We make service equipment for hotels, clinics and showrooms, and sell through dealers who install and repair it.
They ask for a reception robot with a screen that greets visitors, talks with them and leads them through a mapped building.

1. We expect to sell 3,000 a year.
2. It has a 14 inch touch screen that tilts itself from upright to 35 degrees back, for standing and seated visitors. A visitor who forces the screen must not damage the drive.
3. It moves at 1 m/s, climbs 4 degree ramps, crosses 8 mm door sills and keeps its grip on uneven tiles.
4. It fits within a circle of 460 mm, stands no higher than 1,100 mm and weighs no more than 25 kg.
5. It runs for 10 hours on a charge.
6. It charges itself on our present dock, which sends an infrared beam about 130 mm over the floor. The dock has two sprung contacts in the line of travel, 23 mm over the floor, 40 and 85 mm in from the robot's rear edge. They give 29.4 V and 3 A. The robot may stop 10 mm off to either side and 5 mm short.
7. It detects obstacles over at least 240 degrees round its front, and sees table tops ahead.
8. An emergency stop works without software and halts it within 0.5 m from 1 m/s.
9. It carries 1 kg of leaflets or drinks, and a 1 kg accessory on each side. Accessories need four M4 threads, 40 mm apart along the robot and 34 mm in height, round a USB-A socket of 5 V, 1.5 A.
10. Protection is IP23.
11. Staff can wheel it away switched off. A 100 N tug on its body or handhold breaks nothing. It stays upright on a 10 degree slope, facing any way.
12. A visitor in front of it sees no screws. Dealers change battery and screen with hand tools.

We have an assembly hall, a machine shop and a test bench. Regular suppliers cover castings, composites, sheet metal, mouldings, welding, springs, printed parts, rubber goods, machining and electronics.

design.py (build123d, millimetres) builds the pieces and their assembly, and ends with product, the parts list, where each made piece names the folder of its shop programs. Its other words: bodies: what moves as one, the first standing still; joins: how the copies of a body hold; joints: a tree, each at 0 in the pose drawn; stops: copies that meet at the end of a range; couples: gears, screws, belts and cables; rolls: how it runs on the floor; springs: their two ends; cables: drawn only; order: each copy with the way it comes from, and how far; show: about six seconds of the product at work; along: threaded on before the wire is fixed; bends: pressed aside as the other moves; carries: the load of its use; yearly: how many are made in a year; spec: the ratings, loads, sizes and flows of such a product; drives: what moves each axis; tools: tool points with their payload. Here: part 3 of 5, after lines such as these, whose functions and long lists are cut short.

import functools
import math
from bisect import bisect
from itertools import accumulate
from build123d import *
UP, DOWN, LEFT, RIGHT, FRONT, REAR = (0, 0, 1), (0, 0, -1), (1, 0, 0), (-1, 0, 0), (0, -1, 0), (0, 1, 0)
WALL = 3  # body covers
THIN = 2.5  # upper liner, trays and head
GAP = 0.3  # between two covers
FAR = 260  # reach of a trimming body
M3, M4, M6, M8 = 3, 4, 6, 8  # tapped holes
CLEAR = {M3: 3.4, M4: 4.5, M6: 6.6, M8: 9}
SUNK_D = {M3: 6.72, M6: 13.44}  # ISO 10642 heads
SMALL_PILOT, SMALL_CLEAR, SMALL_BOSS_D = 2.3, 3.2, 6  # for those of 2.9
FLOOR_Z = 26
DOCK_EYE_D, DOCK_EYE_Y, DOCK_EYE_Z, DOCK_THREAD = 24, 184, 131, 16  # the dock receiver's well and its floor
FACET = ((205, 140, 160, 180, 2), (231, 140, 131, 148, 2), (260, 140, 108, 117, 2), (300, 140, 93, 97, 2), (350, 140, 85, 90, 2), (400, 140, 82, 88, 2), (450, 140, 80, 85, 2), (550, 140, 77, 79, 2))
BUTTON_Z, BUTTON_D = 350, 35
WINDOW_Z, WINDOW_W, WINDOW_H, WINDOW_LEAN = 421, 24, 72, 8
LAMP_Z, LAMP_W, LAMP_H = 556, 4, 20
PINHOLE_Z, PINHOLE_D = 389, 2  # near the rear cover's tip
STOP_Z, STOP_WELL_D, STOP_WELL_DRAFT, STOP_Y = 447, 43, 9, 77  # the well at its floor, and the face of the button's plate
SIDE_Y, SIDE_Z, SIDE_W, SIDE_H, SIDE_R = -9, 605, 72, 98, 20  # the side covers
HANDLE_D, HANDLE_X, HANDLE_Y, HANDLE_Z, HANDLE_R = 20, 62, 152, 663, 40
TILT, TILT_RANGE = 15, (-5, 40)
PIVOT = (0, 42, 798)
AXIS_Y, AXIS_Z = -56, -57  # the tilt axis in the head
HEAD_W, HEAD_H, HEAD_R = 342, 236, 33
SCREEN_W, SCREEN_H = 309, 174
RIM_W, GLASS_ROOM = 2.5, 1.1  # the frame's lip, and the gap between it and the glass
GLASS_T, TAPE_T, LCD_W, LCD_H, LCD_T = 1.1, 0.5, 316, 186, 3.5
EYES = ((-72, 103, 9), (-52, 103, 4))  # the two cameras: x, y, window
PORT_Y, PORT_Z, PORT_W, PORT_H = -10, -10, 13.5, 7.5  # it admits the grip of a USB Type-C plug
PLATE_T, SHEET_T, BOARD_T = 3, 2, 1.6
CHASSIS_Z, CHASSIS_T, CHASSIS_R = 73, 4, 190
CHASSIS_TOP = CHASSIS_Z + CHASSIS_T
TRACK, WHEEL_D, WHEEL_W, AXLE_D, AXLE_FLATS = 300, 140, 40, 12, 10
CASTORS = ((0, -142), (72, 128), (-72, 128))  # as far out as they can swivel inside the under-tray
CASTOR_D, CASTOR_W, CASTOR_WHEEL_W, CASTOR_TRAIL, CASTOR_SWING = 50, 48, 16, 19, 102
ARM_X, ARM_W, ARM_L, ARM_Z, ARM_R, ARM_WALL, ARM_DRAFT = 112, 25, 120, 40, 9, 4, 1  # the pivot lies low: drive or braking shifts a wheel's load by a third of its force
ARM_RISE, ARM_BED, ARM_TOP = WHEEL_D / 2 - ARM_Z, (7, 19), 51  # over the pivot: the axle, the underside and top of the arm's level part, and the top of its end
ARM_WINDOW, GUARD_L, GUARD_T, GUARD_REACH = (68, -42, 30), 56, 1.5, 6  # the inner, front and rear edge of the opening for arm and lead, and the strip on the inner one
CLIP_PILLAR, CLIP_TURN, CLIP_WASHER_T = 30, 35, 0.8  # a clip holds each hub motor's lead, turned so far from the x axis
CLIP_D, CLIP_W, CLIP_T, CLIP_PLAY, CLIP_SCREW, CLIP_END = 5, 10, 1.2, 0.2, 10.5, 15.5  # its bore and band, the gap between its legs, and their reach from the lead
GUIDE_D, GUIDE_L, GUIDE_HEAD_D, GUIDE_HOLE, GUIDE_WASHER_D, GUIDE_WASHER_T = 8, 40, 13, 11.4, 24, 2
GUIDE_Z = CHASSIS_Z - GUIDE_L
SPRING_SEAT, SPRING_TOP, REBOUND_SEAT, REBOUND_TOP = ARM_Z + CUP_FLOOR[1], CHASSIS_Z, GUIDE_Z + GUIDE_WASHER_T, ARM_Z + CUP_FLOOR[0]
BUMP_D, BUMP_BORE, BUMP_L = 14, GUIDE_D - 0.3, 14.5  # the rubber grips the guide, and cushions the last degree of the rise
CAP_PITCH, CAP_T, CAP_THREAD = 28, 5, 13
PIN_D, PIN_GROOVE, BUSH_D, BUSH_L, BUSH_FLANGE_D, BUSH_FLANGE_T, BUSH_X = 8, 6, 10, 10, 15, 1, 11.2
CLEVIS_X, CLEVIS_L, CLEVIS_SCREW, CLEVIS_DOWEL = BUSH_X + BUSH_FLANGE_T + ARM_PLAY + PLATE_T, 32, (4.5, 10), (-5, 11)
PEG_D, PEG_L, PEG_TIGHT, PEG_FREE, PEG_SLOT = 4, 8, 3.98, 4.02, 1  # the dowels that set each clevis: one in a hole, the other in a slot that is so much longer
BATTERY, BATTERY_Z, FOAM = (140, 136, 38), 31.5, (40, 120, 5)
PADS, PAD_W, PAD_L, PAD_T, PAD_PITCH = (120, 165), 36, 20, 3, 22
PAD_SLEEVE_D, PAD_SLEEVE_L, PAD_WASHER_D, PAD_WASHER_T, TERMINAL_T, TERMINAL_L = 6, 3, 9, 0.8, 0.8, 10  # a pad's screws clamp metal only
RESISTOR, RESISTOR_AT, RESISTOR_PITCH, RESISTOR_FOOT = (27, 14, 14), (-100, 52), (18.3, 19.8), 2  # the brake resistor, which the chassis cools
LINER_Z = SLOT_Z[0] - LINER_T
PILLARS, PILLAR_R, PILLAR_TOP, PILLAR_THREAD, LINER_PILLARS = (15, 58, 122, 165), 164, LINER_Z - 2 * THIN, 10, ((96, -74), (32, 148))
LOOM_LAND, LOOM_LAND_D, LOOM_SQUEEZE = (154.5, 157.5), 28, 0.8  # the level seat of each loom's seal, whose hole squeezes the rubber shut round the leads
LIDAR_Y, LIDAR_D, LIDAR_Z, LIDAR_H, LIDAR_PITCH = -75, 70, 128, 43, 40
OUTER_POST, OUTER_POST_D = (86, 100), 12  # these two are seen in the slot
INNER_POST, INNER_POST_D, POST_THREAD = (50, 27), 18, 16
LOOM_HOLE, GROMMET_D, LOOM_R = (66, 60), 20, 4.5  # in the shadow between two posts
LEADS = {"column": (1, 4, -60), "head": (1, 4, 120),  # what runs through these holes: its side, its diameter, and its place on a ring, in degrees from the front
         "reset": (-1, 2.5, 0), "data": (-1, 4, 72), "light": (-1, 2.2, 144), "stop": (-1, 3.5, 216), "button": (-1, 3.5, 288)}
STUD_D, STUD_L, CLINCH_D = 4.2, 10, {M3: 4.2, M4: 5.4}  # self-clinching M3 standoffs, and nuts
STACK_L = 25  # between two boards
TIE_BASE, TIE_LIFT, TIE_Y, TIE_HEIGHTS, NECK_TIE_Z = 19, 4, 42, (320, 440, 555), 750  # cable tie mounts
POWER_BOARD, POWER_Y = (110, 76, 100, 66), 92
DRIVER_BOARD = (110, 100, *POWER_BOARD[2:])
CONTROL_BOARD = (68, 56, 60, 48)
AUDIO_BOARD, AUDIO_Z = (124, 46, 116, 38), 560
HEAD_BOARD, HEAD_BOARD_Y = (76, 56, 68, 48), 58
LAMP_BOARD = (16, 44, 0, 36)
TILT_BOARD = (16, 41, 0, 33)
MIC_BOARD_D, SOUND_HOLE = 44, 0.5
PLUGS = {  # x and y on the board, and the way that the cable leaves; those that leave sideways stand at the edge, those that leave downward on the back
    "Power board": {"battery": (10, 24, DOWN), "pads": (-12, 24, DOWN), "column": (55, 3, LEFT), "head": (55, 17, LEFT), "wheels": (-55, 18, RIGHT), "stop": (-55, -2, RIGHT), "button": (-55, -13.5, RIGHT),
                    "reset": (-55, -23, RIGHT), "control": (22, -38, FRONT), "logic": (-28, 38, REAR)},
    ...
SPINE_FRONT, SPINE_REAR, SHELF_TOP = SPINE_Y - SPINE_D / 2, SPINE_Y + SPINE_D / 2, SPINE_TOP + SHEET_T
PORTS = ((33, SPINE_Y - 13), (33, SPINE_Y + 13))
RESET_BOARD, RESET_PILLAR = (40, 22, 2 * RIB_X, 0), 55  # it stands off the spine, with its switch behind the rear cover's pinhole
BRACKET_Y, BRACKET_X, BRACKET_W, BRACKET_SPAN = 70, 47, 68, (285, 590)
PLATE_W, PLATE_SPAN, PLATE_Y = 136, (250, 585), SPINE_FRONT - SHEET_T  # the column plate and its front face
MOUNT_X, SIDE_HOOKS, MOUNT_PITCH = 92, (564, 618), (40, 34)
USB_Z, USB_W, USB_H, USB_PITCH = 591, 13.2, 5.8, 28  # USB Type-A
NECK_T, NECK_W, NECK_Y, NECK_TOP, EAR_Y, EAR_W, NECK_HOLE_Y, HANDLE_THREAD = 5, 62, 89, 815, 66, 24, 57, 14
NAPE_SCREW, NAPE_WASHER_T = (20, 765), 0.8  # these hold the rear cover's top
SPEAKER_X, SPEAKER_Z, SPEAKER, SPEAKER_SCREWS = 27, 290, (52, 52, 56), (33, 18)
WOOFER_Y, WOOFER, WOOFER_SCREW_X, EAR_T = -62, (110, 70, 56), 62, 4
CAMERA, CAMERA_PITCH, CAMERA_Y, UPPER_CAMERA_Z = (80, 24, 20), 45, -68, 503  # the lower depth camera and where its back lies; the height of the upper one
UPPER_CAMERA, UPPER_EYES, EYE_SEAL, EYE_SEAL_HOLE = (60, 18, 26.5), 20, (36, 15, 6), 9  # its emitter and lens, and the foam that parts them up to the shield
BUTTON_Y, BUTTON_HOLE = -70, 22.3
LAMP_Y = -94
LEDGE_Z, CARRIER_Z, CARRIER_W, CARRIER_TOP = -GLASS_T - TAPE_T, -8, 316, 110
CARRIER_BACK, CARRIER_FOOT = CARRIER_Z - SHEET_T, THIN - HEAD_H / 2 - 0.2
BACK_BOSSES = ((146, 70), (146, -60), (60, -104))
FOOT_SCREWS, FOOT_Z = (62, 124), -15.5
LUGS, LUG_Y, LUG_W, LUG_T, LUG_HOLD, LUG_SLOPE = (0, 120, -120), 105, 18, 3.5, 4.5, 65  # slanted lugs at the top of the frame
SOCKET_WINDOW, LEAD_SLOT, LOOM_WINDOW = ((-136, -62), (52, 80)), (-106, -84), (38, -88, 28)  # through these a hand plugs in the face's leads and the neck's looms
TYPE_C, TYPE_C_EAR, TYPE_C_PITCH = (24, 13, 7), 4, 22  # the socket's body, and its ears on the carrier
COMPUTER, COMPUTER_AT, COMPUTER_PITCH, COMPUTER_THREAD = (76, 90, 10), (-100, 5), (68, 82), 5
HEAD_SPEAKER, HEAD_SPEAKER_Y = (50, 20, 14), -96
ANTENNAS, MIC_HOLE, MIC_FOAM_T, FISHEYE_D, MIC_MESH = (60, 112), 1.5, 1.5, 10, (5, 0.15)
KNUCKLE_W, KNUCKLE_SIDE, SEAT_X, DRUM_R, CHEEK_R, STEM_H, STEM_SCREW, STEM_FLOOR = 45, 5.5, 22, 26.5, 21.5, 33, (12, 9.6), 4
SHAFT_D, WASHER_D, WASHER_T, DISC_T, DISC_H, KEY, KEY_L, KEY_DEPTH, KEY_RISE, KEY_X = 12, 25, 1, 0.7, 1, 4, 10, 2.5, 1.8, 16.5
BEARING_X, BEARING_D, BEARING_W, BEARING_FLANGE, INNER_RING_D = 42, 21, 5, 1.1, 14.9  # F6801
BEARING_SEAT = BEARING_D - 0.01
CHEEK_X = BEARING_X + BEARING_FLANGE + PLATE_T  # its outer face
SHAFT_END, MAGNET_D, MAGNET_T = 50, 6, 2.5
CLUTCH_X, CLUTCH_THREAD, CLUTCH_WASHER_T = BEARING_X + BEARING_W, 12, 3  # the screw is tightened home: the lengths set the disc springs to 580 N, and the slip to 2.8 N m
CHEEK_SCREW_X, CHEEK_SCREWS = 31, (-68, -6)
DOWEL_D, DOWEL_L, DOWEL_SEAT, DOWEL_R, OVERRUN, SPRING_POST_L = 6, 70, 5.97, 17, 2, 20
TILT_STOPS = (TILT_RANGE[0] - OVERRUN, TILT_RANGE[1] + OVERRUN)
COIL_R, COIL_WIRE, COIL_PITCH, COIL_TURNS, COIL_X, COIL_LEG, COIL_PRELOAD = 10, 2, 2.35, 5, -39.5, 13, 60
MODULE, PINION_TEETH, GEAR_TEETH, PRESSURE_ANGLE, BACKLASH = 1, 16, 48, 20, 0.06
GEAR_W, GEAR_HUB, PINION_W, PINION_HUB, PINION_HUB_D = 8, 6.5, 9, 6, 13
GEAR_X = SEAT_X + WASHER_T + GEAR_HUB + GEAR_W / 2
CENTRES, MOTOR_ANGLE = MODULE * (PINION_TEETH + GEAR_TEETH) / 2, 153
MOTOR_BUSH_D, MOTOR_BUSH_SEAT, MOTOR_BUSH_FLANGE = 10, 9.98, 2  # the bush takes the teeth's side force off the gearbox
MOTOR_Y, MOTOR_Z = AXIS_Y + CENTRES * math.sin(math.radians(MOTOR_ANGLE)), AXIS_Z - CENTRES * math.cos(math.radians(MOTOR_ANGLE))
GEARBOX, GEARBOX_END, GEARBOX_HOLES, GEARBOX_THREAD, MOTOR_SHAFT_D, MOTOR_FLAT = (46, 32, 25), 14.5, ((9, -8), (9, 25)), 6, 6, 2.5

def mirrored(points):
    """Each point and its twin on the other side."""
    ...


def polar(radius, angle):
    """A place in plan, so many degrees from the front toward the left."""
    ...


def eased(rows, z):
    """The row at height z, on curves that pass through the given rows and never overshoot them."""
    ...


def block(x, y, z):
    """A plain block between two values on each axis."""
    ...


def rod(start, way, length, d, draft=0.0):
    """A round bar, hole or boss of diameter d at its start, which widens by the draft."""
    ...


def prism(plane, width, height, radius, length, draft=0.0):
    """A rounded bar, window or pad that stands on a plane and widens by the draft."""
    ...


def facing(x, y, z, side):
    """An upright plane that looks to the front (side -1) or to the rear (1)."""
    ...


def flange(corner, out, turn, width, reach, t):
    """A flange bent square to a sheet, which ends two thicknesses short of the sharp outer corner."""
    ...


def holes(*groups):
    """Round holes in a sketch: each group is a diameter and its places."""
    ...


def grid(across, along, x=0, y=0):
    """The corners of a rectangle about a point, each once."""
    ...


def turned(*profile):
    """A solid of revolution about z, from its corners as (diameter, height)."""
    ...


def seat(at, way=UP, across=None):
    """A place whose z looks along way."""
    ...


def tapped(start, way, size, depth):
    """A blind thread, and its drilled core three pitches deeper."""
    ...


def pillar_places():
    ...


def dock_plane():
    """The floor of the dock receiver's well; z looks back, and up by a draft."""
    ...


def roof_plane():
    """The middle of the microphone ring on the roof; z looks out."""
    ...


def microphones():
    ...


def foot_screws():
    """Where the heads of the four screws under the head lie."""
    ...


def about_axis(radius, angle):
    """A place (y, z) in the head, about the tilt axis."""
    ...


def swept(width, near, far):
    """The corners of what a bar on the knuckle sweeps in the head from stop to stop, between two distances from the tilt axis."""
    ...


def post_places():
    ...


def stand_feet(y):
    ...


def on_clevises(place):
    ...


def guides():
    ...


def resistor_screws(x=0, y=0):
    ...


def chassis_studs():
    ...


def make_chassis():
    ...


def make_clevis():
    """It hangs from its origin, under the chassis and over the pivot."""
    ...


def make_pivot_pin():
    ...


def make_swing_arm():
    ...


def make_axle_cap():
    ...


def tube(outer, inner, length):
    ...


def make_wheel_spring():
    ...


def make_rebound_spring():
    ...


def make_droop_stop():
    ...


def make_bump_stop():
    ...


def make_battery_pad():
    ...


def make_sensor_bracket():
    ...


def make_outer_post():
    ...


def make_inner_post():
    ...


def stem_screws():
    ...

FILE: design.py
def make_neck_plate():
    """A foot on the spine, with a tongue for the knuckle and two ears for the handle."""
    ear, tongue = EAR_Y - NECK_T, NECK_Y - NECK_T
    half = [(45, -19), (45, 24), (HANDLE_X + EAR_W / 2, 44), (HANDLE_X + EAR_W / 2, ear), (NECK_W / 2, ear), (NECK_W / 2, tongue)]
    with BuildPart() as plate:
        with BuildSketch(Plane.XY.offset(SHELF_TOP)) as foot:
            Polygon(*half, *[(-x, y) for x, y in half[::-1]], align=None)
            fillet([v for v in foot.vertices() if v.Y < ear - 1 or (abs(v.Y - ear) < 1 and abs(v.X) < NECK_W / 2 + 1)], 5)
            add(holes((CLEAR[M6], mirrored(PORTS)), (GROMMET_D, [(0, NECK_HOLE_Y)])), mode=Mode.SUBTRACT)
        extrude(amount=NECK_T)
        add([flange((x, EAR_Y + NECK_T, SHELF_TOP), REAR, UP, EAR_W, HANDLE_Z + EAR_W / 2 - SHELF_TOP, NECK_T) for x in (HANDLE_X, -HANDLE_X)])
        add(flange((0, NECK_Y + NECK_T, SHELF_TOP), REAR, UP, NECK_W, NECK_TOP - SHELF_TOP, NECK_T))
        tips = plate.edges().filter_by(Axis.Y).group_by(Axis.Z)
        fillet(tips[-1] + tips[-2], 8)
        with BuildSketch(Plane.XZ):
            add(holes((CLEAR[M6], mirrored([(HANDLE_X, HANDLE_Z), NAPE_SCREW])), (M4, stem_screws())))
        extrude(amount=-NECK_Y - NECK_T, mode=Mode.SUBTRACT)
    return plate.part


# ---------------------------------------------------------------- Tilt unit and head carrier
def knuckle_seat(side):
    """The flat seat for a washer, and the cored half of the shaft's bore."""
    return seat((side * SEAT_X, 0, 0), (side, 0, 0)) * turned((0, -7), (SHAFT_D - 1.1, -7), (SHAFT_D - 0.5, 0), (WASHER_D + 0.6, 0), (WASHER_D + 2, 12), (0, 12))


def knuckle_body(wall, side_wall, floor):
    """A half drum and its stem, about the tilt axis; y runs to the neck."""
    reach, lean = NECK_Y - PIVOT[1] - floor, math.tan(math.radians(1))
    with BuildPart() as cup:
        with BuildSketch(Plane.YZ):
            Circle(DRUM_R - wall)
            root = STEM_H / 2 - min(wall, 2.6)
            Polygon((0, -root - reach * lean), (reach, -root), (reach, root), (0, root + reach * lean), align=None)
        extrude(amount=KNUCKLE_W, both=True)
        add(prism(facing(0, 0, 0, 1), KNUCKLE_W - 2 * side_wall, 3 * DRUM_R, 2, reach, -1), mode=Mode.INTERSECT)
    return cup.part


LOOM_NOTCH = (14, 10)  # width and length, in the stem's end


def knuckle_casting():
    reach, ear = NECK_Y - PIVOT[1], WASHER_D / 2 + 2.5
    with BuildPart() as knuckle:
        add(knuckle_body(0, 0, 0))
        add(knuckle_body(WALL, KNUCKLE_SIDE, STEM_FLOOR), mode=Mode.SUBTRACT)
        for side in (1, -1):  # an ear in front of each side wall
            add(rod((-KNUCKLE_W, 0, 0), LEFT, 2 * KNUCKLE_W, 2 * ear) & prism(facing(side * (KNUCKLE_W - KNUCKLE_SIDE) / 2, 0, 0, -1), KNUCKLE_SIDE, 3 * ear, 1, ear, -1))
        add([knuckle_seat(1), knuckle_seat(-1)], mode=Mode.SUBTRACT)
        add([rod((x, reach - STEM_FLOOR, z - PIVOT[2]), REAR, STEM_FLOOR, CLEAR[M4], 2) for x, z in stem_screws()], mode=Mode.SUBTRACT)
        add(prism(facing(0, reach - LOOM_NOTCH[1], -STEM_H / 2, 1), LOOM_NOTCH[0], 20, 3, 11, 2), mode=Mode.SUBTRACT)  # the looms come in here
    return knuckle.part


def make_knuckle():
    with BuildPart() as knuckle:
        add(knuckle_casting())
        add([rod((-KNUCKLE_W, 0, 0), LEFT, 2 * KNUCKLE_W, SHAFT_D), rod((-KNUCKLE_W, DOWEL_R, 0), LEFT, 2 * KNUCKLE_W, DOWEL_SEAT)], mode=Mode.SUBTRACT)
        add(block((0, KNUCKLE_W), (0, SHAFT_D / 2 + KEY_RISE), (-KEY / 2, KEY / 2)), mode=Mode.SUBTRACT)  # DIN 6885 keyway
    return knuckle.part


def tilt_shaft_profile():
    """Corners as (diameter, place along the shaft), from the left end."""
    d, collar, right = SHAFT_D - 0.02, GEAR_X + GEAR_W / 2 + WASHER_T, -CLUTCH_X
    return [(d - 1, SHAFT_END), (d, SHAFT_END - 0.5), (d, BEARING_X), (INNER_RING_D, BEARING_X), (INNER_RING_D, BEARING_X - 1.5), (WASHER_D, BEARING_X - 1.5), (WASHER_D, collar), (d, collar),
            (d, right + 0.5), (d - 1, right)]


def make_tilt_shaft():
    """It lies along z; its keyway looks along y."""
    profile = tilt_shaft_profile()
    with BuildPart() as shaft:
        add(turned((0, SHAFT_END), *profile, (0, profile[-1][1])))
        add([rod((0, 0, SHAFT_END), DOWN, MAGNET_T, MAGNET_D + 0.1), tapped((0, 0, profile[-1][1]), UP, M6, CLUTCH_THREAD)], mode=Mode.SUBTRACT)
        add(prism(Plane((0, SHAFT_D / 2 - KEY_DEPTH, KEY_X), x_dir=UP, z_dir=REAR), KEY_L, KEY, KEY / 2, 5), mode=Mode.SUBTRACT)
    return shaft.part


def sleeve_profile():
    length, bore, arbor = BEARING_X - SEAT_X - 2 * DISC_H, SHAFT_D + 0.1, 2 * COIL_R - COIL_WIRE - 1.5
    return [(bore, 0), (WASHER_D, 0), (WASHER_D, 2), (arbor, 2), (arbor, length - 1.5), (INNER_RING_D, length - 1.5), (INNER_RING_D, length), (bore, length)]


def make_spring_sleeve():
    """It passes the clutch screw's force to the disc springs, and carries the torsion spring."""
    return turned(*sleeve_profile())


def make_friction_washer():
    return tube(WASHER_D, SHAFT_D + 0.2, WASHER_T)


def coil_path():
    """The torsion spring's wire about z, and the angle that it is wound through. One leg bears on the stop dowel, the other on its post."""
    lead = math.degrees(math.acos((COIL_R + (COIL_WIRE + DOWEL_D) / 2) / DOWEL_R))
    angle = 360 * COIL_TURNS + 180 - TILT - 2 * lead
    steps = 2 * COIL_TURNS
    point = lambda k: Vector(COIL_R, 0, COIL_PITCH * angle / 360 * k / steps).rotate(Axis.Z, TILT + lead + angle * k / steps)
    leg = lambda k: Vector(0, COIL_LEG).rotate(Axis.Z, TILT + lead + angle * k / steps)
    turns = [Edge.make_helix(COIL_PITCH, point(1).Z, COIL_R).rotate(Axis.Z, TILT + lead + angle * k / steps).translate((0, 0, point(k).Z)) for k in range(steps)]
    return [Edge.make_line(point(0) - leg(0), point(0)), *turns, Edge.make_line(point(steps), point(steps) + leg(steps))], angle


def make_torsion_spring():
    path, _ = coil_path()
    with BuildPart() as spring:
        with BuildSketch(Plane(path[0] @ 0, z_dir=path[0] % 0)):
            Circle(COIL_WIRE / 2)
        sweep(path=Wire(path))
    return spring.part


def motor_screws():
    """As (y, z) in the head."""
    return [(MOTOR_Y + along, MOTOR_Z + across) for across, along in mirrored(GEARBOX_HOLES)]


def sensor_studs():
    return [about_axis(TILT_BOARD[3] / 2, angle) for angle in (90, -90)]


def cheek(side, openings):
    low, high, root = AXIS_Y - CHEEK_R, CHEEK_SCREWS[1] + 10, CARRIER_BACK - 2 * PLATE_T
    with BuildPart() as plate:
        with BuildSketch(Plane.YZ.offset(side * CHEEK_X)) as web:
            Polygon((low, root), (low, AXIS_Z), (AXIS_Y + CHEEK_R, AXIS_Z), (AXIS_Y + CHEEK_R, MOTOR_Z - 15), (high, MOTOR_Z - 15), (high, root), align=None)
            fillet(web.vertices().group_by(Axis.Y)[1], 4)
            with Locations((AXIS_Y, AXIS_Z)):
                Circle(CHEEK_R)
                Circle(BEARING_SEAT / 2, mode=Mode.SUBTRACT)
            add(openings, mode=Mode.SUBTRACT)
        extrude(amount=PLATE_T, dir=(-side, 0, 0))
        add(flange((side * CHEEK_X, (low + high) / 2, CARRIER_BACK), UP, (-side, 0, 0), high - low, CHEEK_X - CHEEK_SCREW_X + 8, PLATE_T))
        add([rod((side * CHEEK_SCREW_X, y, CARRIER_BACK), DOWN, PLATE_T, CLINCH_D[M4]) for y in CHEEK_SCREWS], mode=Mode.SUBTRACT)
    return plate.part


def make_motor_cheek():
    """The seat of the motor's bush also takes the gearbox's spigot, and so fixes the gears' centres."""
    return cheek(1, holes((MOTOR_BUSH_SEAT, [(MOTOR_Y, MOTOR_Z)]), (CLEAR[M3], motor_screws()), (STUD_D, sensor_studs())))


def make_stop_cheek():
    """The ends of the notch in its rim are the head's hard stops."""
    low, high = TILT_STOPS
    with BuildSketch() as openings:
        add(holes((CLEAR[M3], [about_axis(DOWEL_R, 180)])))
        SlotArc(CenterArc((AXIS_Y, AXIS_Z), DOWEL_R, low - 90, high - low), DOWEL_D + 0.6)
        Polygon(*swept(DOWEL_D + 0.6, DOWEL_R, 2 * DOWEL_R), align=None)
    return cheek(-1, openings.sketch)


def cheek_screws():
    return mirrored([(CHEEK_SCREW_X, y) for y in CHEEK_SCREWS])


def type_c_screws():
    return grid(0, TYPE_C_PITCH, CARRIER_W / 2 - 8, PORT_Y)


def make_carrier():
    """The plate that carries all of the head, and spreads the computer's heat."""
    low, (wide, below, above) = CARRIER_FOOT + 2 * SHEET_T, LOOM_WINDOW
    with BuildPart() as carrier:
        with BuildSketch(Plane.XY.offset(CARRIER_BACK)) as plate:
            with Locations((0, (low + CARRIER_TOP) / 2)):
                RectangleRounded(CARRIER_W, CARRIER_TOP - low, 24)
            for x, y in (((-wide / 2, wide / 2), (below, above)), SOCKET_WINDOW, (LEAD_SLOT, (SOCKET_WINDOW[1][0], FAR))):  # a driver reaches the knuckle's screws through the first
                with Locations((sum(x) / 2, sum(y) / 2)):
                    RectangleRounded(x[1] - x[0], y[1] - y[0], 5, mode=Mode.SUBTRACT)
            fillet([v for v in plate.vertices() if round(v.X) in LEAD_SLOT and v.Y > 0], 3)
            with Locations((HEAD_W / 2 - THIN, PORT_Y)):
                RectangleRounded(2 * (TYPE_C[0] + GAP), TYPE_C[1] + GAP, 0.5, mode=Mode.SUBTRACT)
            with Locations(*[(x, LUG_Y - LUG_T) for x in LUGS]):
                RectangleRounded(LUG_W + 3, 2 * LUG_T, 1, mode=Mode.SUBTRACT)
            add(holes((SMALL_CLEAR, mirrored(BACK_BOSSES)), (CLEAR[M4], cheek_screws()), (STUD_D, grid(*HEAD_BOARD[2:], 0, HEAD_BOARD_Y)),
                      (CLEAR[M3], grid(*COMPUTER_PITCH, *COMPUTER_AT) + type_c_screws()), (FISHEYE_D - 0.8, [(x, y) for x, y, _ in EYES])), mode=Mode.SUBTRACT)
        extrude(amount=SHEET_T)
        add(flange((0, CARRIER_FOOT, CARRIER_Z), FRONT, DOWN, 2 * FOOT_SCREWS[1] + 12, CARRIER_Z - FOOT_Z + 5, SHEET_T))
        add([rod(at, REAR, 6, CLINCH_D[M3]) for at in foot_screws()], mode=Mode.SUBTRACT)
    return carrier.part


# ---------------------------------------------------------------- Bare boards
def board(width, length, across, along, *more_holes):
    with BuildPart() as blank:
        with BuildSketch():
            RectangleRounded(width, length, 2)
            add(holes((3.2, grid(across, along)), *more_holes), mode=Mode.SUBTRACT)
        extrude(amount=BOARD_T)
    return blank.part


def make_power_board():
    return board(*POWER_BOARD)


def make_driver_board():
    x, y, _ = PLUGS["Driver board"]["left wheel"]
    return board(*DRIVER_BOARD, (3, mirrored(grid(13.7, 0, x, y + 5.15))))  # pegs of the Micro-Fit sockets


def make_control_board():
    return board(*CONTROL_BOARD)


def make_audio_board():
    return board(*AUDIO_BOARD)


def make_head_board():
    return board(*HEAD_BOARD)


def make_lamp_board():
    return board(*LAMP_BOARD)


def make_tilt_board():
    return board(*TILT_BOARD)


def make_reset_board():
    return board(*RESET_BOARD)


def make_mic_board():
    with BuildPart() as ring:
        with BuildSketch():
            Circle(MIC_BOARD_D / 2)
            add(holes((FISHEYE_D + 0.4, [(0, 0)]), (SOUND_HOLE, microphones())), mode=Mode.SUBTRACT)
        extrude(amount=BOARD_T)
    return ring.part


# ---------------------------------------------------------------- Standard parts
def hexagon(across, low, high):
    with BuildPart() as bar:
        with BuildSketch(Plane.XY.offset(low)):
            RegularPolygon(across / 2, 6, major_radius=False)
        extrude(amount=high - low)
    return bar.part


def shank(d, length):
    return [(0, -length), (0.8 * d, -length), (d, 0.1 * d - length), (d, 0)]


def socketed(profile, key, depth):
    top = max(z for _, z in profile)
    with BuildPart() as screw:
        add(turned(*profile, (0, top)))
        add(hexagon(key, top - depth, top), mode=Mode.SUBTRACT)
    return screw.part


@functools.cache
def make_button_screw(size, length):
    d, h, key = {M3: (5.7, 1.65, 2), M4: (7.6, 2.2, 2.5), M6: (10.5, 3.3, 4)}[size]  # ISO 7380
    return socketed([*shank(size, length), (d, 0), (d, 0.2 * h), (0.85 * d, 0.65 * h), (1.3 * key, h)], key, 0.65 * h)


@functools.cache
def make_cap_screw(size, length):
    d, key = {M4: (7, 3), M6: (10, 5)}[size]  # ISO 4762
    return socketed([*shank(size, length), (d, 0), (d, 0.9 * size), (d - 0.2 * size, size)], key, 0.55 * size)


@functools.cache
def make_sunk_screw(size, length):
    return socketed([*shank(size, length)[:-1], (size, (size - SUNK_D[size]) / 2), (SUNK_D[size], 0)], 2 * size / 3, 0.37 * size)  # ISO 10642


@functools.cache
def make_tapping_screw(d, length=9.5):
    head, h = {2.9: (5.5, 2.4), 3.5: (6.6, 2.9)}[d]
    return socketed([(0, -length), (0.2 * d, -length), (d, 0.8 * d - length), (d, 0), (head, 0), (head, 0.55 * h), (0.65 * head, h)], 0.7 * d, 0.6 * h)


def make_guide_screw():
    """ISO 7379; its shoulder seats on z = 0."""
    return socketed([*shank(M6, 11), (GUIDE_D, 0), (GUIDE_D, GUIDE_L), (GUIDE_HEAD_D, GUIDE_L), (GUIDE_HEAD_D, GUIDE_L + 5), (GUIDE_HEAD_D - 1, GUIDE_L + 5.5)], 4, 3.3)


@functools.cache
def make_nut(size):
    across, high, collar = {M3: (5.5, 2.4, 1.6), M6: (10, 5.2, 1.8), M8: (13, 6.8, 2.4)}[size]  # ISO 10511
    with BuildPart() as nut:
        add(hexagon(across, 0, high))
        add(rod((0, 0, 0), UP, high + collar, across - 0.7))
        add(rod((0, 0, 0), UP, high + collar, size), mode=Mode.SUBTRACT)
    return nut.part


@functools.cache
def make_standoff(size, length, stud=None):
    """Hexagon, male and female."""
    with BuildPart() as pillar:
        add([hexagon({M3: 5.5, M4: 7}[size], 0, length), turned(*shank(size, stud or 2 * size), (0, 0))])
        add(rod((0, 0, length), DOWN, 2 * size + 2, size), mode=Mode.SUBTRACT)
    return pillar.part


def make_pillar():
    """Hexagon, with an M4 thread in each end."""
    length = PILLAR_TOP - CHASSIS_TOP
    with BuildPart() as pillar:
        add(hexagon(7, 0, length))
        add([rod((0, 0, 0), UP, PILLAR_THREAD, M4), rod((0, 0, length), DOWN, PILLAR_THREAD, M4)], mode=Mode.SUBTRACT)
    return pillar.part


@functools.cache
def make_clinch_nut(size):
    d, high = {M3: (6.3, 1.5), M4: (7.9, 2)}[size]
    return turned((size, -0.9), (CLINCH_D[size], -0.9), (CLINCH_D[size], 0), (d, 0), (d, high), (size, high))


def make_dowel():
    return turned((0, 0), (DOWEL_D - 0.8, 0), (DOWEL_D, 0.4), (DOWEL_D, DOWEL_L - 1), (DOWEL_D - 0.6, DOWEL_L), (0, DOWEL_L))


def make_peg():
    return turned((0, 0), (PEG_D - 0.8, 0), (PEG_D, 0.4), (PEG_D, PEG_L - 0.4), (PEG_D - 0.8, PEG_L), (0, PEG_L))  # ISO 2338


def make_ring_terminal():
    """Its wire leaves along x."""
    with BuildPart() as terminal:
        with BuildSketch():
            Circle(3.3)
            Rectangle(5.5, 3.4, align=(Align.MIN, Align.CENTER))
            Circle(1.6, mode=Mode.SUBTRACT)
        extrude(amount=TERMINAL_T)
        add(seat((TERMINAL_L, 0, 2), RIGHT) * tube(4, 4 - 2 * TERMINAL_T, 4.8))
    return terminal.part


def make_bush():
    return turned((PIN_D, BUSH_FLANGE_T), (BUSH_FLANGE_D, BUSH_FLANGE_T), (BUSH_FLANGE_D, 0), (BUSH_D, 0), (BUSH_D, 1.8 - BUSH_L), (BUSH_D - 0.6, 1 - BUSH_L), (PIN_D, 1 - BUSH_L))


def make_grommet(panel):
    return turned((15, -2), (GROMMET_D, -2), (22, -0.6), (22, 0), (GROMMET_D, 0), (GROMMET_D, panel), (25, panel), (25, panel + 2), (15, panel + 2))


def lead_place(name):
    """Where a lead lies in its loom's hole."""
    return polar(LOOM_R, LEADS[name][2])


def make_loom_seal(side):
    """A grommet that grips each lead."""
    wall, neck = LOOM_LAND[1] - LOOM_LAND[0], GROMMET_D + 2 * LOOM_SQUEEZE
    with BuildPart() as seal:
        add(turned((0, -2), (25, -2), (25, 0), (neck, 0), (neck, wall), (23.5, wall), (23.5, wall + 0.6), (18, wall + 3), (0, wall + 3)))
        with BuildSketch(Plane.XY.offset(-2)):
            add(holes(*[(d, [lead_place(name)]) for name, (on, d, _) in LEADS.items() if on == side]))
        extrude(amount=wall + 5, mode=Mode.SUBTRACT)
    return seal.part


def make_edge_guard():
    """It lies along y, on the edge of a plate that ends at x = 0 and has its underside on z = 0."""
    with BuildPart() as strip:
        with BuildSketch(Plane.XZ):
            with Locations(((GUARD_T - GUARD_REACH) / 2, CHASSIS_T / 2)):
                RectangleRounded(GUARD_REACH + GUARD_T, CHASSIS_T + 2 * GUARD_T, 1)
            Rectangle(GUARD_REACH, CHASSIS_T, align=(Align.MAX, Align.MIN), mode=Mode.SUBTRACT)
        extrude(amount=GUARD_L / 2, both=True)
    return strip.part


def make_lead_clip():
    """A P-clip: its lower leg lies on z = 0 with the screw at the origin, and the lead runs along x."""
    bore, legs = (CLIP_SCREW, CLIP_T + CLIP_D / 2), (Align.MAX, Align.MIN)
    with BuildPart() as clip:
        with BuildSketch(Plane.YZ):
            with Locations(bore):
                Circle(CLIP_D / 2 + CLIP_T)
            with Locations((CLIP_SCREW, 0)):
                Rectangle(CLIP_END, 2 * CLIP_T + CLIP_PLAY, align=legs)
            with Locations((CLIP_SCREW, CLIP_T)):
                Rectangle(CLIP_END, CLIP_PLAY, align=legs, mode=Mode.SUBTRACT)
            with Locations(bore):
                Circle(CLIP_D / 2, mode=Mode.SUBTRACT)
        extrude(amount=CLIP_W / 2, both=True)
        fillet(clip.edges().filter_by(Axis.Z).group_by(Axis.Y)[0], 0.4 * CLIP_W)
        add(rod((0, 0, 0), UP, CLIP_D, 4.4), mode=Mode.SUBTRACT)
    return clip.part


def make_e_clip():
    with BuildPart() as clip:
        with BuildSketch():
            Circle(6)
            Circle(PIN_GROOVE / 2, mode=Mode.SUBTRACT)
            Polygon((0, 2.6), (2, 2.6), (6, 4), (6, -4), (2, -2.6), (0, -2.6), align=None, mode=Mode.SUBTRACT)
        extrude(amount=0.7)
    return clip.part


def make_tie_mount():
    """A self-adhesive pad, with a tie drawn round two looms."""
    with BuildPart() as mount:
        add([prism(Plane.XY, TIE_BASE, TIE_BASE, 2, TIE_LIFT - 0.1), prism(facing(0, -1.25, TIE_LIFT + 2, 1), 13.4, 6.4, 3.2, 2.5)])
        add(prism(facing(0, -2, TIE_LIFT + 2, 1), 11.2, 4.2, 2.1, 4), mode=Mode.SUBTRACT)
    return mount.part


def make_disc_spring():
    """DIN 2093 C 25, pressed through two thirds of its cone, where its force hardly changes with wear."""
    return turned((WASHER_D, 0), (WASHER_D, DISC_T), (SHAFT_D + 0.2, DISC_H), (SHAFT_D + 0.2, DISC_H - DISC_T))


def make_motor_bush():
    bore, flange_d = MOTOR_SHAFT_D + 0.03, MOTOR_BUSH_D + 4
    return turned((bore, MOTOR_BUSH_FLANGE), (flange_d, MOTOR_BUSH_FLANGE), (flange_d, 0), (MOTOR_BUSH_D, 0), (MOTOR_BUSH_D, -1.7), (MOTOR_BUSH_D - 0.6, -2), (bore, -2))


def make_key():
    return prism(Plane.XY, KEY_L, KEY, KEY / 2, KEY)


def make_bearing_outer_ring():
    ring = INNER_RING_D + 0.2
    return turned((ring, 0.3), (18.5, 0.3), (18.5, 0), (23, 0), (23, BEARING_FLANGE), (BEARING_D, BEARING_FLANGE), (BEARING_D, BEARING_W), (18.5, BEARING_W), (18.5, BEARING_W - 0.3), (ring, BEARING_W - 0.3))


# ---------------------------------------------------------------- Bought drives
def make_hub_stator():
    """The hollow axle with its wound core; z points out of the robot."""
    inner = ARM_X - ARM_W / 2 - 2 - TRACK / 2
    flats = ARM_X + ARM_W / 2 - (ARM_TOP - ARM_RISE - AXLE_D / 2) * math.tan(math.radians(ARM_DRAFT)) - TRACK / 2  # their shoulder bears on the arm and sets the track
    with BuildPart() as stator:
        add(turned((7, inner), (AXLE_D, inner), (AXLE_D, -11), (17, -11), (17, -2), (64, -2), (64, -9), (98.8, -9), (98.8, 9), (64, 9), (64, 2), (17, 2), (17, 11), (AXLE_D, 11), (AXLE_D, 19), (0, 19), (0, -3), (7, -3)))
        add([block((side * AXLE_FLATS / 2, side * AXLE_D), (-AXLE_D, AXLE_D), (inner, flats)) for side in (1, -1)], mode=Mode.SUBTRACT)
        with BuildSketch():
            with PolarLocations(44, 27):
                Rectangle(14, 3.5)
        extrude(amount=9, both=True, mode=Mode.SUBTRACT)
    return stator.part


def make_hub_winding():
    """The coils' heads on one side of the core."""
    return turned((70, 9), (92, 9), (92, 12), (88, 14), (74, 14), (70, 12))


def make_hub_rotor():
    wall = [(28, 19.5), (28, 11), (25, 11), (25, 10), (34, 10), (34, 16), (106, 16), (106, 10), (100, 10)]
    return turned((0, 19.5), *wall, *[(d, -z) for d, z in wall[:0:-1]], (28, -19), (112, -19), (112, 19), (38, 19), (34, 21), (0, 21))


def make_tyre():
    with BuildPart() as tyre:
        add(Pos(0, 0, -WHEEL_W / 2) * tube(WHEEL_D, 112, WHEEL_W))
        fillet(tyre.edges().filter_by(GeomType.CIRCLE).group_by(SortBy.RADIUS)[-1], 8)
    return tyre.part


def make_castor_stem():
    with BuildPart() as stem:
        add(turned((0, 54), (10, 54), (10, 66), (26, 66), (26, 68), (M8, 68), (M8, CHASSIS_Z + 14), (6.5, CHASSIS_Z + 15), (0, CHASSIS_Z + 15)))
        add(hexagon(22, 68, CHASSIS_Z))  # a spanner holds it here
    return stem.part


def castor_axle(d, width):
    return rod((-width / 2, CASTOR_TRAIL, CASTOR_D / 2), LEFT, width, d)


def make_castor_hood():
    web = CASTOR_W - 2 * CASTOR_WHEEL_W - 1
    with BuildPart() as hood:
        add(castor_axle(CASTOR_D + 5, CASTOR_W) - castor_axle(CASTOR_D + 2, CASTOR_W))
        add(block((-FAR, FAR), (-FAR, FAR), (-FAR, CASTOR_D / 2 + 8)), mode=Mode.SUBTRACT)
        add([castor_axle(CASTOR_D + 3, web) & block((-FAR, FAR), (-FAR, FAR), (CASTOR_D / 2 - 7, FAR)), turned((0, 22), (web, 22), (web, 47), (22, 52), (26, 66), (0, 66))])
        add([castor_axle(6.1, CASTOR_W), rod((0, 0, 53.5), UP, 15, 10.1)], mode=Mode.SUBTRACT)
    return hood.part

def make_castor_wheels():
    with BuildPart() as wheels:
        add(castor_axle(CASTOR_D, CASTOR_W))
        fillet(wheels.edges().filter_by(GeomType.CIRCLE), 4)
        add(castor_axle(CASTOR_D + 1, CASTOR_W - 2 * CASTOR_WHEEL_W), mode=Mode.SUBTRACT)
        add(castor_axle(6, CASTOR_W - 2))
    return wheels.part


def make_gearbox():
    """The worm gearbox; its shaft stands along z on the mounting face."""
    long, wide, high = GEARBOX
    with BuildPart() as box:
        add([prism(Plane((GEARBOX_END - long / 2, 0, -high)), long, wide, 3, high), rod((0, 0, 0), UP, 0.8, MOTOR_BUSH_D - 0.05)])
        add([rod((0, 0, 2 - high), UP, high, MOTOR_SHAFT_D + 0.1)] + [rod((-along, across, 0), DOWN, GEARBOX_THREAD, M3) for across, along in mirrored(GEARBOX_HOLES)], mode=Mode.SUBTRACT)
    return box.part


def make_tilt_motor():
    """The brushed motor, with the Hall encoder on its tail."""
    return turned((0, 0), (24.4, 0), (24.4, 30), (22, 31), (8, 31), (8, 33), (24, 33), (24, 34.6), (14, 34.6), (14, 39), (0, 39))


def make_gearbox_shaft():
    out = CHEEK_X - GEAR_X + PINION_W / 2 + PINION_HUB
    with BuildPart() as shaft:
        add(rod((0, 0, 2.1 - GEARBOX[2]), UP, out + GEARBOX[2] - 2.1, MOTOR_SHAFT_D))
        add(block((MOTOR_FLAT, MOTOR_SHAFT_D), (-3, 3), (PLATE_T + MOTOR_BUSH_FLANGE + 1, out)), mode=Mode.SUBTRACT)
    return shaft.part


def spur_gear(teeth, width):
    """Involute teeth about the middle of their width; one stands on x."""
    pitch = MODULE * teeth / 2
    base, root, tip = pitch * math.cos(math.radians(PRESSURE_ANGLE)), pitch - 1.25 * MODULE, pitch + MODULE
    involute = lambda r: math.tan(math.acos(min(base / r, 1))) - math.acos(min(base / r, 1))
    point = lambda r, side: Vector(r, 0).rotate(Axis.Z, side * math.degrees((math.pi * MODULE - BACKLASH) / (4 * pitch) + involute(pitch) - involute(r)))
    start = max(base, root)
    with BuildSketch() as tooth:
        with BuildLine():
            for side in (1, -1):
                Spline(*[point(start + (tip - start) * (k / 4) ** 1.5, side) for k in range(5)])
            Line(point(tip, 1), point(tip, -1))
            Polyline(point(start, 1), point(start, 1) * 0.8, point(start, -1) * 0.8, point(start, -1))
        make_face()
    with BuildPart() as gear:
        with BuildSketch():
            Circle(root)
            with PolarLocations(0, teeth):
                add(tooth.sketch)
        extrude(amount=width / 2, both=True)
    return gear.part


def make_tilt_gear():
    """It is free on the shaft, and gripped between the friction washers."""
    with BuildPart() as gear:
        add([spur_gear(GEAR_TEETH, GEAR_W), rod((0, 0, -GEAR_W / 2), DOWN, GEAR_HUB, WASHER_D)])
        Hole(SHAFT_D / 2 + 0.01)
    return gear.part


def make_pinion():
    low = -PINION_W / 2 - PINION_HUB
    with BuildPart() as pinion:
        add([spur_gear(PINION_TEETH, PINION_W), rod((0, 0, low), UP, PINION_HUB, PINION_HUB_D)])
        add(rod((0, 0, low), UP, PINION_W + PINION_HUB, MOTOR_SHAFT_D) - block((MOTOR_FLAT, MOTOR_SHAFT_D), (-3, 3), (low, PINION_W)), mode=Mode.SUBTRACT)  # a D bore
        add(rod((0, 0, low + PINION_HUB / 2), LEFT, PINION_HUB_D, M3), mode=Mode.SUBTRACT)
    return pinion.part


def make_set_screw():
    return socketed(shank(M3, 4), 1.5, 1.5)


# ---------------------------------------------------------------- Bought electrics
def make_battery():
    with BuildPart() as pack:
        Box(*BATTERY, align=(Align.CENTER, Align.CENTER, Align.MIN))
        fillet(pack.edges(), 3)
    return pack.part


def make_lidar():
    with BuildPart() as lidar:
        add(turned((0, 0), (LIDAR_D, 0), (LIDAR_D, 24), (LIDAR_D - 6, 26), (LIDAR_D - 8, LIDAR_H - 2), (LIDAR_D - 12, LIDAR_H), (0, LIDAR_H)))
        add([rod((x, y, 0), UP, 6, M3) for x, y in grid(LIDAR_PITCH, LIDAR_PITCH)], mode=Mode.SUBTRACT)
    return lidar.part


def make_depth_camera():
    """It looks along z, through a nose with projector, colour lens and infrared lens."""
    long, wide, deep = CAMERA
    with BuildPart() as camera:
        add([prism(Plane.XY, long, wide, 6, deep), prism(Plane.XY.offset(deep), WINDOW_H - 2, WINDOW_W - 1, WINDOW_W / 2 - 0.5, 4)])
        for x, d in ((-22, 11), (0, 15), (22, 11)):
            add(Pos(x, 0, deep + 4) * turned((0, 1), (d, 1), (d, -0.8), (0.6 * d, -0.8), (0.5 * d, -2), (0, -1.2)), mode=Mode.SUBTRACT)
        add([rod((x, y, 0), UP, 5, M3) for x, y in grid(CAMERA_PITCH, 0)], mode=Mode.SUBTRACT)
    return camera.part


def make_upper_camera():
    """It looks along z, with an infrared emitter and a lens."""
    wide, high, deep = UPPER_CAMERA
    with BuildPart() as camera:
        add(prism(Plane.XY, wide, high, 4, deep))
        add([rod((x, y, deep), DOWN, 0.5, 7) for x, y in grid(UPPER_EYES, 0)] + [rod((x, y, 0), UP, 5, M3) for x, y in grid(CAMERA_PITCH, 0)], mode=Mode.SUBTRACT)
    return camera.part


def cone(d):
    """The hollow of a loudspeaker's cone, with its dust cap."""
    return turned((0, 1), (d, 1), (d, -1.5), (0.85 * d, -1.5), (0.35 * d, -0.16 * d), (0, -0.1 * d))


def make_speaker():
    wide, high, deep = SPEAKER
    with BuildPart() as box:
        add([prism(Plane.XY, wide, high, 4, deep), prism(Plane((wide / 2 + 3, 0, 0)), 20, high - 4, 3, EAR_T)])
        add([Pos(0, 0, deep) * cone(wide - 6)] + [rod((SPEAKER_SCREWS[0], way * SPEAKER_SCREWS[1], 0), UP, EAR_T, CLEAR[M4]) for way in (1, -1)], mode=Mode.SUBTRACT)
    return box.part


def make_woofer():
    """Its cone and its port look down."""
    wide, long, high = WOOFER
    with BuildPart() as box:
        add([prism(Plane.XY, wide, long, 10, high), prism(Plane.XY, 2 * WOOFER_SCREW_X + 14, 20, 5, EAR_T)])
        add([seat((-16, 0, 0), DOWN) * cone(long - 8), rod((36, 0, 0), UP, 40, 18)] + [rod((x, y, 0), UP, EAR_T, CLEAR[M4]) for x, y in grid(2 * WOOFER_SCREW_X, 0)], mode=Mode.SUBTRACT)
    return box.part


def make_head_speaker():
    wide, high, deep = HEAD_SPEAKER
    with BuildPart() as box:
        add(prism(Plane.XY, wide, high, 3, deep))
        add(prism(Plane.XY.offset(deep - 1.5), wide - 8, high - 5, 5, 2), mode=Mode.SUBTRACT)
    return box.part


def make_stop_body():
    """Collar and threaded body; the collar seats on z = 0."""
    with BuildPart() as switch:
        add(turned((0, -9.5), (16, -9.5), (16, 0), (20, 0), (20, 4), (18, 5), (13.4, 5), (13.4, -0.1), (0, -0.1)))
    return switch.part


def make_stop_contacts():
    with BuildPart() as contacts:
        add(prism(Plane.XY.offset(-15.5), 20, 20, 2, 6))
        add([block((x - 4.2, x + 4.2), (-9, 9), (-28, -15.5)) for x in (4.4, -4.4)] + [block((x - 1.4, x + 1.4), (y - 0.25, y + 0.25), (-34, -28)) for x, y in grid(8.8, 13)])
    return contacts.part


def make_stop_head():
    with BuildPart() as head:
        add(rod((0, 0, 13), UP, 14, 30))
        fillet(head.edges().group_by(Axis.Z)[-1], 7)
        fillet(head.edges().group_by(Axis.Z)[0], 1.5)
        add(rod((0, 0, 3.9), UP, 10, 13.1))
    return head.part


def make_ring_nut(thread):
    with BuildPart() as nut:
        with BuildSketch():
            Circle(thread / 2 + 2.5)
            Circle(thread / 2, mode=Mode.SUBTRACT)
            with PolarLocations(thread / 2 + 2.5, 6):
                Circle(1, mode=Mode.SUBTRACT)
        extrude(amount=4)
    return nut.part


def make_button_body():
    high = eased(FACET, BUTTON_Z)[2] + BUTTON_Y + 0.5
    return turned((0, -30), (19, -30), (19, -14), (22, -14), (22, 0), (BUTTON_D, 0), (BUTTON_D, high - 1), (BUTTON_D - 2, high), (BUTTON_D - 7, high), (BUTTON_D - 7, high - 10), (0, high - 10))


def make_button_cap():
    high = eased(FACET, BUTTON_Z)[2] + BUTTON_Y + 0.5
    return turned((0, high - 8), (BUTTON_D - 7.2, high - 8), (BUTTON_D - 7.2, high - 0.8), (BUTTON_D - 9, high - 0.2), (6, high - 0.2), (5, high - 0.6), (0, high - 0.6))


def make_dock_receiver():
    """Its flange and sealing ring seat on z = 0."""
    d = DOCK_EYE_D - 0.8
    return turned((0, -14), (DOCK_THREAD, -14), (DOCK_THREAD, 0), (d, 0), (d, 4), (d - 6, 4), (d - 12, 1.5), (0, 2.5))


def make_brake_resistor():
    """An aluminium body along x on two feet, with a tag at each end."""
    long, wide, high = RESISTOR
    with BuildPart() as resistor:
        add([prism(Plane.XY, long, wide, 1, high), rod((-long / 2 - 8, 0, high / 2), LEFT, long + 16, 3)])
        add([prism(Plane((x, y / 2, 0)), 8, 17, 2, RESISTOR_FOOT) for x, y in resistor_screws()])
        add([rod((x, y, 0), UP, high, 3.2) for x, y in resistor_screws()], mode=Mode.SUBTRACT)
    return resistor.part


def make_usb_socket():
    with BuildPart() as socket:
        add([prism(Plane.XY.offset(-6), USB_PITCH + 8, 11, 5.5, 6), prism(Plane.XY.offset(-26), 19, 11, 2, 20), prism(Plane.XY, USB_W + 2, USB_H + 2, 1, SHEET_T)])
        add([prism(Plane.XY.offset(-7), USB_W, USB_H, 0.4, 10)] + [rod((x, y, 0), DOWN, 6, M3) for x, y in grid(USB_PITCH, 0)], mode=Mode.SUBTRACT)
    return socket.part


def make_type_c_socket():
    """In the head's frame: it lies in a notch of the carrier, and its ears behind it."""
    (long, wide, high), face = TYPE_C, HEAD_W / 2 - THIN
    mouth = Plane((face, PORT_Y, PORT_Z), x_dir=REAR, z_dir=RIGHT)
    with BuildPart() as socket:
        add([prism(mouth, wide, high, 1, long), prism(Plane((type_c_screws()[0][0], PORT_Y, CARRIER_BACK - TYPE_C_EAR)), 8, TYPE_C_PITCH + 8, 4, TYPE_C_EAR)])
        add(prism(mouth, 8.34, 2.56, 1.28, 6.2) - prism(mouth.offset(1.5), 6.7, 0.7, 0.1, 5), mode=Mode.SUBTRACT)  # USB Type-C receptacle, with its tongue
        add([rod((x, y, CARRIER_BACK), DOWN, TYPE_C_EAR, M3) for x, y in type_c_screws()], mode=Mode.SUBTRACT)
    return socket.part


def make_computer():
    """A shielded module on its heat plate, with a row of sockets along its upper edge."""
    wide, long, high = COMPUTER
    with BuildPart() as module:
        add([prism(Plane.XY, wide, long, 3, 3), prism(Plane.XY.offset(3), wide - 4, long - 18, 2, 2), prism(Plane.XY.offset(5), wide - 24, long - 36, 1, high - 5)])
        add([rod((x, y, 0), UP, COMPUTER_THREAD, 6) for x, y in grid(*COMPUTER_PITCH)] + [prism(Plane((0, 5 - long / 2, 3)), wide - 16, 10, 0.5, 6)])
        add([rod((x, y, 0), UP, COMPUTER_THREAD, M3) for x, y in grid(*COMPUTER_PITCH)], mode=Mode.SUBTRACT)
    return module.part


def make_camera(barrel, reach, window):
    """A camera module; its board seats on z = 0."""
    return turned((0, -5), (14, -5), (14, 0), (barrel, 0), (barrel, reach - 1.5), (window, reach - 1.5), (window, reach), (0.7 * window, reach), (0.6 * window, reach - 0.6), (0, reach - 0.3))


def make_glass():
    inset = RIM_W + GLASS_ROOM
    return prism(Plane.XY.offset(-GLASS_T), HEAD_W - 2 * inset, HEAD_H - 2 * inset, HEAD_R - inset, GLASS_T)


def make_glass_tape():
    """The adhesive bed of the glass, which also holds the display."""
    inset = RIM_W + GAP
    with BuildPart() as tape:
        with BuildSketch(Plane.XY.offset(LEDGE_Z)):
            RectangleRounded(HEAD_W - 2 * inset, HEAD_H - 2 * inset, HEAD_R - inset)
            Rectangle(SCREEN_W, SCREEN_H, mode=Mode.SUBTRACT)
            add(holes(*[(d, [(x, y)]) for x, y, d in EYES]), mode=Mode.SUBTRACT)
        extrude(amount=TAPE_T)
    return tape.part


def make_display():
    return prism(Plane.XY.offset(LEDGE_Z - LCD_T), LCD_W, LCD_H, 0.5, LCD_T)


# ---------------------------------------------------------------- Places
SIDES = (1, -1)  # left, right
HEAD = Pos(*PIVOT) * Rot(90 - TILT, 0, 0) * Pos(0, -AXIS_Y, -AXIS_Z)
ROOFTOP = HEAD * Location(roof_plane())
DRIVE_PLANE = HEAD * seat((GEAR_X, AXIS_Y, AXIS_Z), LEFT, (0, MOTOR_Y - AXIS_Y, MOTOR_Z - AXIS_Z))
MOTOR_HUB = DRIVE_PLANE * Pos(CENTRES, 0, 0) * Rot(0, 0, 180 / PINION_TEETH)
GEAR_MOTOR = HEAD * seat((CHEEK_X, MOTOR_Y, MOTOR_Z), RIGHT, FRONT)
COIL = HEAD * seat((COIL_X, AXIS_Y, AXIS_Z), LEFT, DOWN)
STOP, BUTTON = seat((0, STOP_Y, STOP_Z), REAR), seat((0, BUTTON_Y, BUTTON_Z), FRONT)
UPPER_STAND, DOCK = seat((0, PLATE_Y, UPPER_CAMERA_Z), FRONT), Location(dock_plane())
TERMINAL_Z = FLOOR_Z + PAD_SLEEVE_L + PAD_WASHER_T
TERMINALS = [seat((PAD_PITCH / 2, y, TERMINAL_Z), UP, REAR) for y in PADS]
BOARD_Z = CHASSIS_Z + STUD_L
DRIVER_Z, AUDIO_Y, HEAD_BOARD_Z, TILT_BOARD_X = BOARD_Z + BOARD_T + STACK_L, SPINE_FRONT - STUD_L, CARRIER_Z - STUD_L, CHEEK_X - PLATE_T + STUD_L
BOARDS = {"Power board": Pos(0, POWER_Y, BOARD_Z), "Driver board": Pos(0, POWER_Y, DRIVER_Z), "Control board": Pos(0, 0, BOARD_Z), "Audio board": seat((0, AUDIO_Y, AUDIO_Z), FRONT),
          "Lamp board": seat((0, LAMP_Y + BOARD_T, LAMP_Z), FRONT), "Head board": HEAD * seat((0, HEAD_BOARD_Y, HEAD_BOARD_Z), DOWN, RIGHT),
          "Tilt board": HEAD * seat((TILT_BOARD_X + BOARD_T, AXIS_Y, AXIS_Z), RIGHT, DOWN), "Microphone board": ROOFTOP * seat((0, 0, -THIN - MIC_FOAM_T), DOWN),
          "Reset board": seat((0, SPINE_REAR + SHEET_T + RESET_PILLAR, PINHOLE_Z), REAR)}
CLIP_FEET, CLIP_Z, CLIP_TOP = stand_feet(LIDAR_Y)[2:], CHASSIS_TOP + SHEET_T + CLIP_PILLAR, 2 * CLIP_T + CLIP_PLAY  # the clips' pillars also hold the rear feet of the lidar's bracket
CLIPS = [Pos(x, y, CLIP_Z) * Rot(0, 0, -side * CLIP_TURN) for side, (x, y) in zip(SIDES, CLIP_FEET)]


def level(z, places, way=UP):
    """Places at one height."""
    return [seat((x, y, z), way) for x, y in places]


def upright(y, places, way=FRONT):
    """Places (x, z) in one upright plane."""
    return [seat((x, y, z), way) for x, z in places]


def on_shaft(x, way=LEFT):
    return seat((x, *PIVOT[1:]), way, DOWN)


def wheel(side):
    return seat((side * TRACK / 2, 0, WHEEL_D / 2), (side, 0, 0))


def pivot(side, x, way):
    return seat((side * (ARM_X + x), -ARM_L, ARM_Z), (side * way, 0, 0))


if __name__ == "__main__":
    mounts = [seat((side * (MOUNT_X - SHEET_T), y, z), (-side, 0, 0)) for side in SIDES for y, z in grid(*MOUNT_PITCH, SIDE_Y, USB_Z)]
    ties = [seat((side * BRACKET_W / 2, TIE_Y, z), (side, 0, 0), REAR) for side, heights in zip(SIDES, (TIE_HEIGHTS, TIE_HEIGHTS[:2])) for z in heights]
    m3x6, m3x8, m4x8, m6x16, m4_nut = make_button_screw(M3, 6), make_button_screw(M3, 8), make_button_screw(M4, 8), make_button_screw(M6, 16), make_clinch_nut(M4)
    stud, arm, stator, rotor, tyre, winding = tube(STUD_D, M3, STUD_L), make_swing_arm(), make_hub_stator(), make_hub_rotor(), make_tyre(), make_hub_winding()
    stand, screw_29 = make_sensor_bracket(), make_tapping_screw(2.9)
    assembly = Compound(children=[
        Pos(0, 0, CHASSIS_Z) * make_chassis(),  # Chassis-1
        *[at * stud for at in level(CHASSIS_Z, chassis_studs())],  # Chassis standoff
        *[seat((side * ARM_WINDOW[0], sum(ARM_WINDOW[1:]) / 2, CHASSIS_Z), UP, (side, 0, 0)) * make_edge_guard() for side in SIDES],  # Edge guard
        *[at * make_castor_stem() for at in level(0, CASTORS)],  # Castor stem
        *[at * make_castor_hood() for at in level(0, CASTORS)],  # Castor hood
        *[at * make_castor_wheels() for at in level(0, CASTORS)],  # Castor wheels
        *[at * make_nut(M8) for at in level(CHASSIS_TOP, CASTORS)],  # Castor nut
        *[at * make_peg() for at in level(CHASSIS_Z - PLATE_T, on_clevises(CLEVIS_DOWEL))],  # Clevis dowel
        *[Pos(side * ARM_X, -ARM_L, CHASSIS_Z) * make_clevis() for side in SIDES],  # Clevis
        *[at * m4x8 for at in level(CHASSIS_TOP, on_clevises(CLEVIS_SCREW))],  # Clevis screw
        *[Pos(side * ARM_X, -ARM_L, ARM_Z) * arm for side in SIDES],  # Swing arm
        *[pivot(side, way * BUSH_X, way) * make_bush() for side in SIDES for way in (1, -1)],  # Arm bush
        *[pivot(side, -CLEVIS_X, -1) * make_pivot_pin() for side in SIDES],  # Pivot pin
        *[pivot(side, CLEVIS_X + 0.25, 1) * make_e_clip() for side in SIDES],  # Pin clip
        *[wheel(side) * stator for side in SIDES],  # Hub stator
        *[wheel(side) * Rot(turn, 0, 0) * winding for side in SIDES for turn in (0, 180)],  # Hub winding
        *[wheel(side) * Pos(0, 0, 2) * tube(58, 38, 5) for side in SIDES],  # Wheel encoder
        *[wheel(side) * Pos(0, 0, z) * tube(28, AXLE_D, 8) for side in SIDES for z in (-19, 11)],  # Hub bearing
        *[wheel(side) * rotor for side in SIDES],  # Hub rotor
        *[wheel(side) * tyre for side in SIDES],  # Tyre
        *[Pos(side * ARM_X, 0, (WHEEL_D - AXLE_FLATS) / 2 - CAP_T) * make_axle_cap() for side in SIDES],  # Axle cap
        *[at * m6x16 for side in SIDES for at in level((WHEEL_D - AXLE_FLATS) / 2 - CAP_T, grid(0, CAP_PITCH, side * ARM_X), DOWN)],  # Axle screw
        *[at * make_droop_stop() for at in level(REBOUND_SEAT, guides())],  # Droop stop
        *[at * make_rebound_spring() for at in level(REBOUND_SEAT, guides())],  # Rebound spring
        *[at * make_wheel_spring() for at in level(SPRING_SEAT, guides())],  # Wheel spring
        *[at * make_bump_stop() for at in level(SPRING_TOP - BUMP_L, guides())],  # Bump stop
        *[at * tube(GUIDE_WASHER_D, 8.4, GUIDE_WASHER_T) for at in level(GUIDE_Z, guides())],  # Spring washer
        *[at * make_guide_screw() for at in level(CHASSIS_Z, guides(), DOWN)],  # Guide screw
        *[at * make_nut(M6) for at in level(CHASSIS_TOP, guides())],  # Guide nut
        *[at * make_outer_post() for at in level(CHASSIS_TOP, mirrored([OUTER_POST]))],  # Outer post
        *[at * make_inner_post() for at in level(CHASSIS_TOP, mirrored([INNER_POST]))],  # Inner post
        *[at * make_sunk_screw(M6, 16) for at in level(CHASSIS_Z, post_places(), DOWN)],  # Chassis screw
        *[at * make_pillar() for at in level(CHASSIS_TOP, pillar_places())],  # Skirt pillar
        *[at * make_button_screw(M4, 10) for at in level(CHASSIS_Z, pillar_places(), DOWN)],  # Pillar screw
        *[at * make_standoff(M4, LINER_Z - CHASSIS_TOP) for at in level(CHASSIS_TOP, mirrored(LINER_PILLARS))],  # Liner pillar
        Pos(*RESISTOR_AT, CHASSIS_TOP) * make_brake_resistor(),  # Brake resistor-1
        *[at * m3x6 for at in level(CHASSIS_TOP + RESISTOR_FOOT, resistor_screws(*RESISTOR_AT))],  # Resistor screw
        BOARDS["Control board"] * make_control_board(),  # Control board-1
        BOARDS["Power board"] * make_power_board(),  # Power board-1
        *[at * make_standoff(M3, STACK_L) for at in level(BOARD_Z + BOARD_T, grid(*POWER_BOARD[2:], 0, POWER_Y))],  # Board spacer
        BOARDS["Driver board"] * make_driver_board(),  # Driver board-1
        *[BOARDS[name] * at * m3x6 for name, size in (("Control board", CONTROL_BOARD), ("Driver board", DRIVER_BOARD)) for at in level(BOARD_T, grid(*size[2:]))],  # Base board screw
        Pos(0, LIDAR_Y, CHASSIS_TOP) * stand,  # Sensor bracket-1
        Pos(0, LIDAR_Y, LIDAR_Z) * make_lidar(),  # Lidar-1
        *[at * m3x6 for at in level(LIDAR_Z - SHEET_T, grid(LIDAR_PITCH, LIDAR_PITCH, 0, LIDAR_Y), DOWN)],  # Lidar screw
        *[at * make_button_screw(M4, 6) for at in level(CHASSIS_TOP + SHEET_T, stand_feet(LIDAR_Y)[:2])],  # Lower bracket screw
        *[at * make_standoff(M4, CLIP_PILLAR, SHEET_T + CHASSIS_T) for at in level(CHASSIS_TOP + SHEET_T, CLIP_FEET)],  # Clip pillar
        *[at * make_lead_clip() for at in CLIPS],  # Lead clip
        *[at * Pos(0, 0, CLIP_TOP) * tube(9, 4.3, CLIP_WASHER_T) for at in CLIPS],  # Clip washer
        *[at * Pos(0, 0, CLIP_TOP + CLIP_WASHER_T) * make_button_screw(M4, 10) for at in CLIPS],  # Clip screw
        Pos(0, 0, CHASSIS_Z - FOAM[2]) * make_battery_pad(),  # Battery pad-1
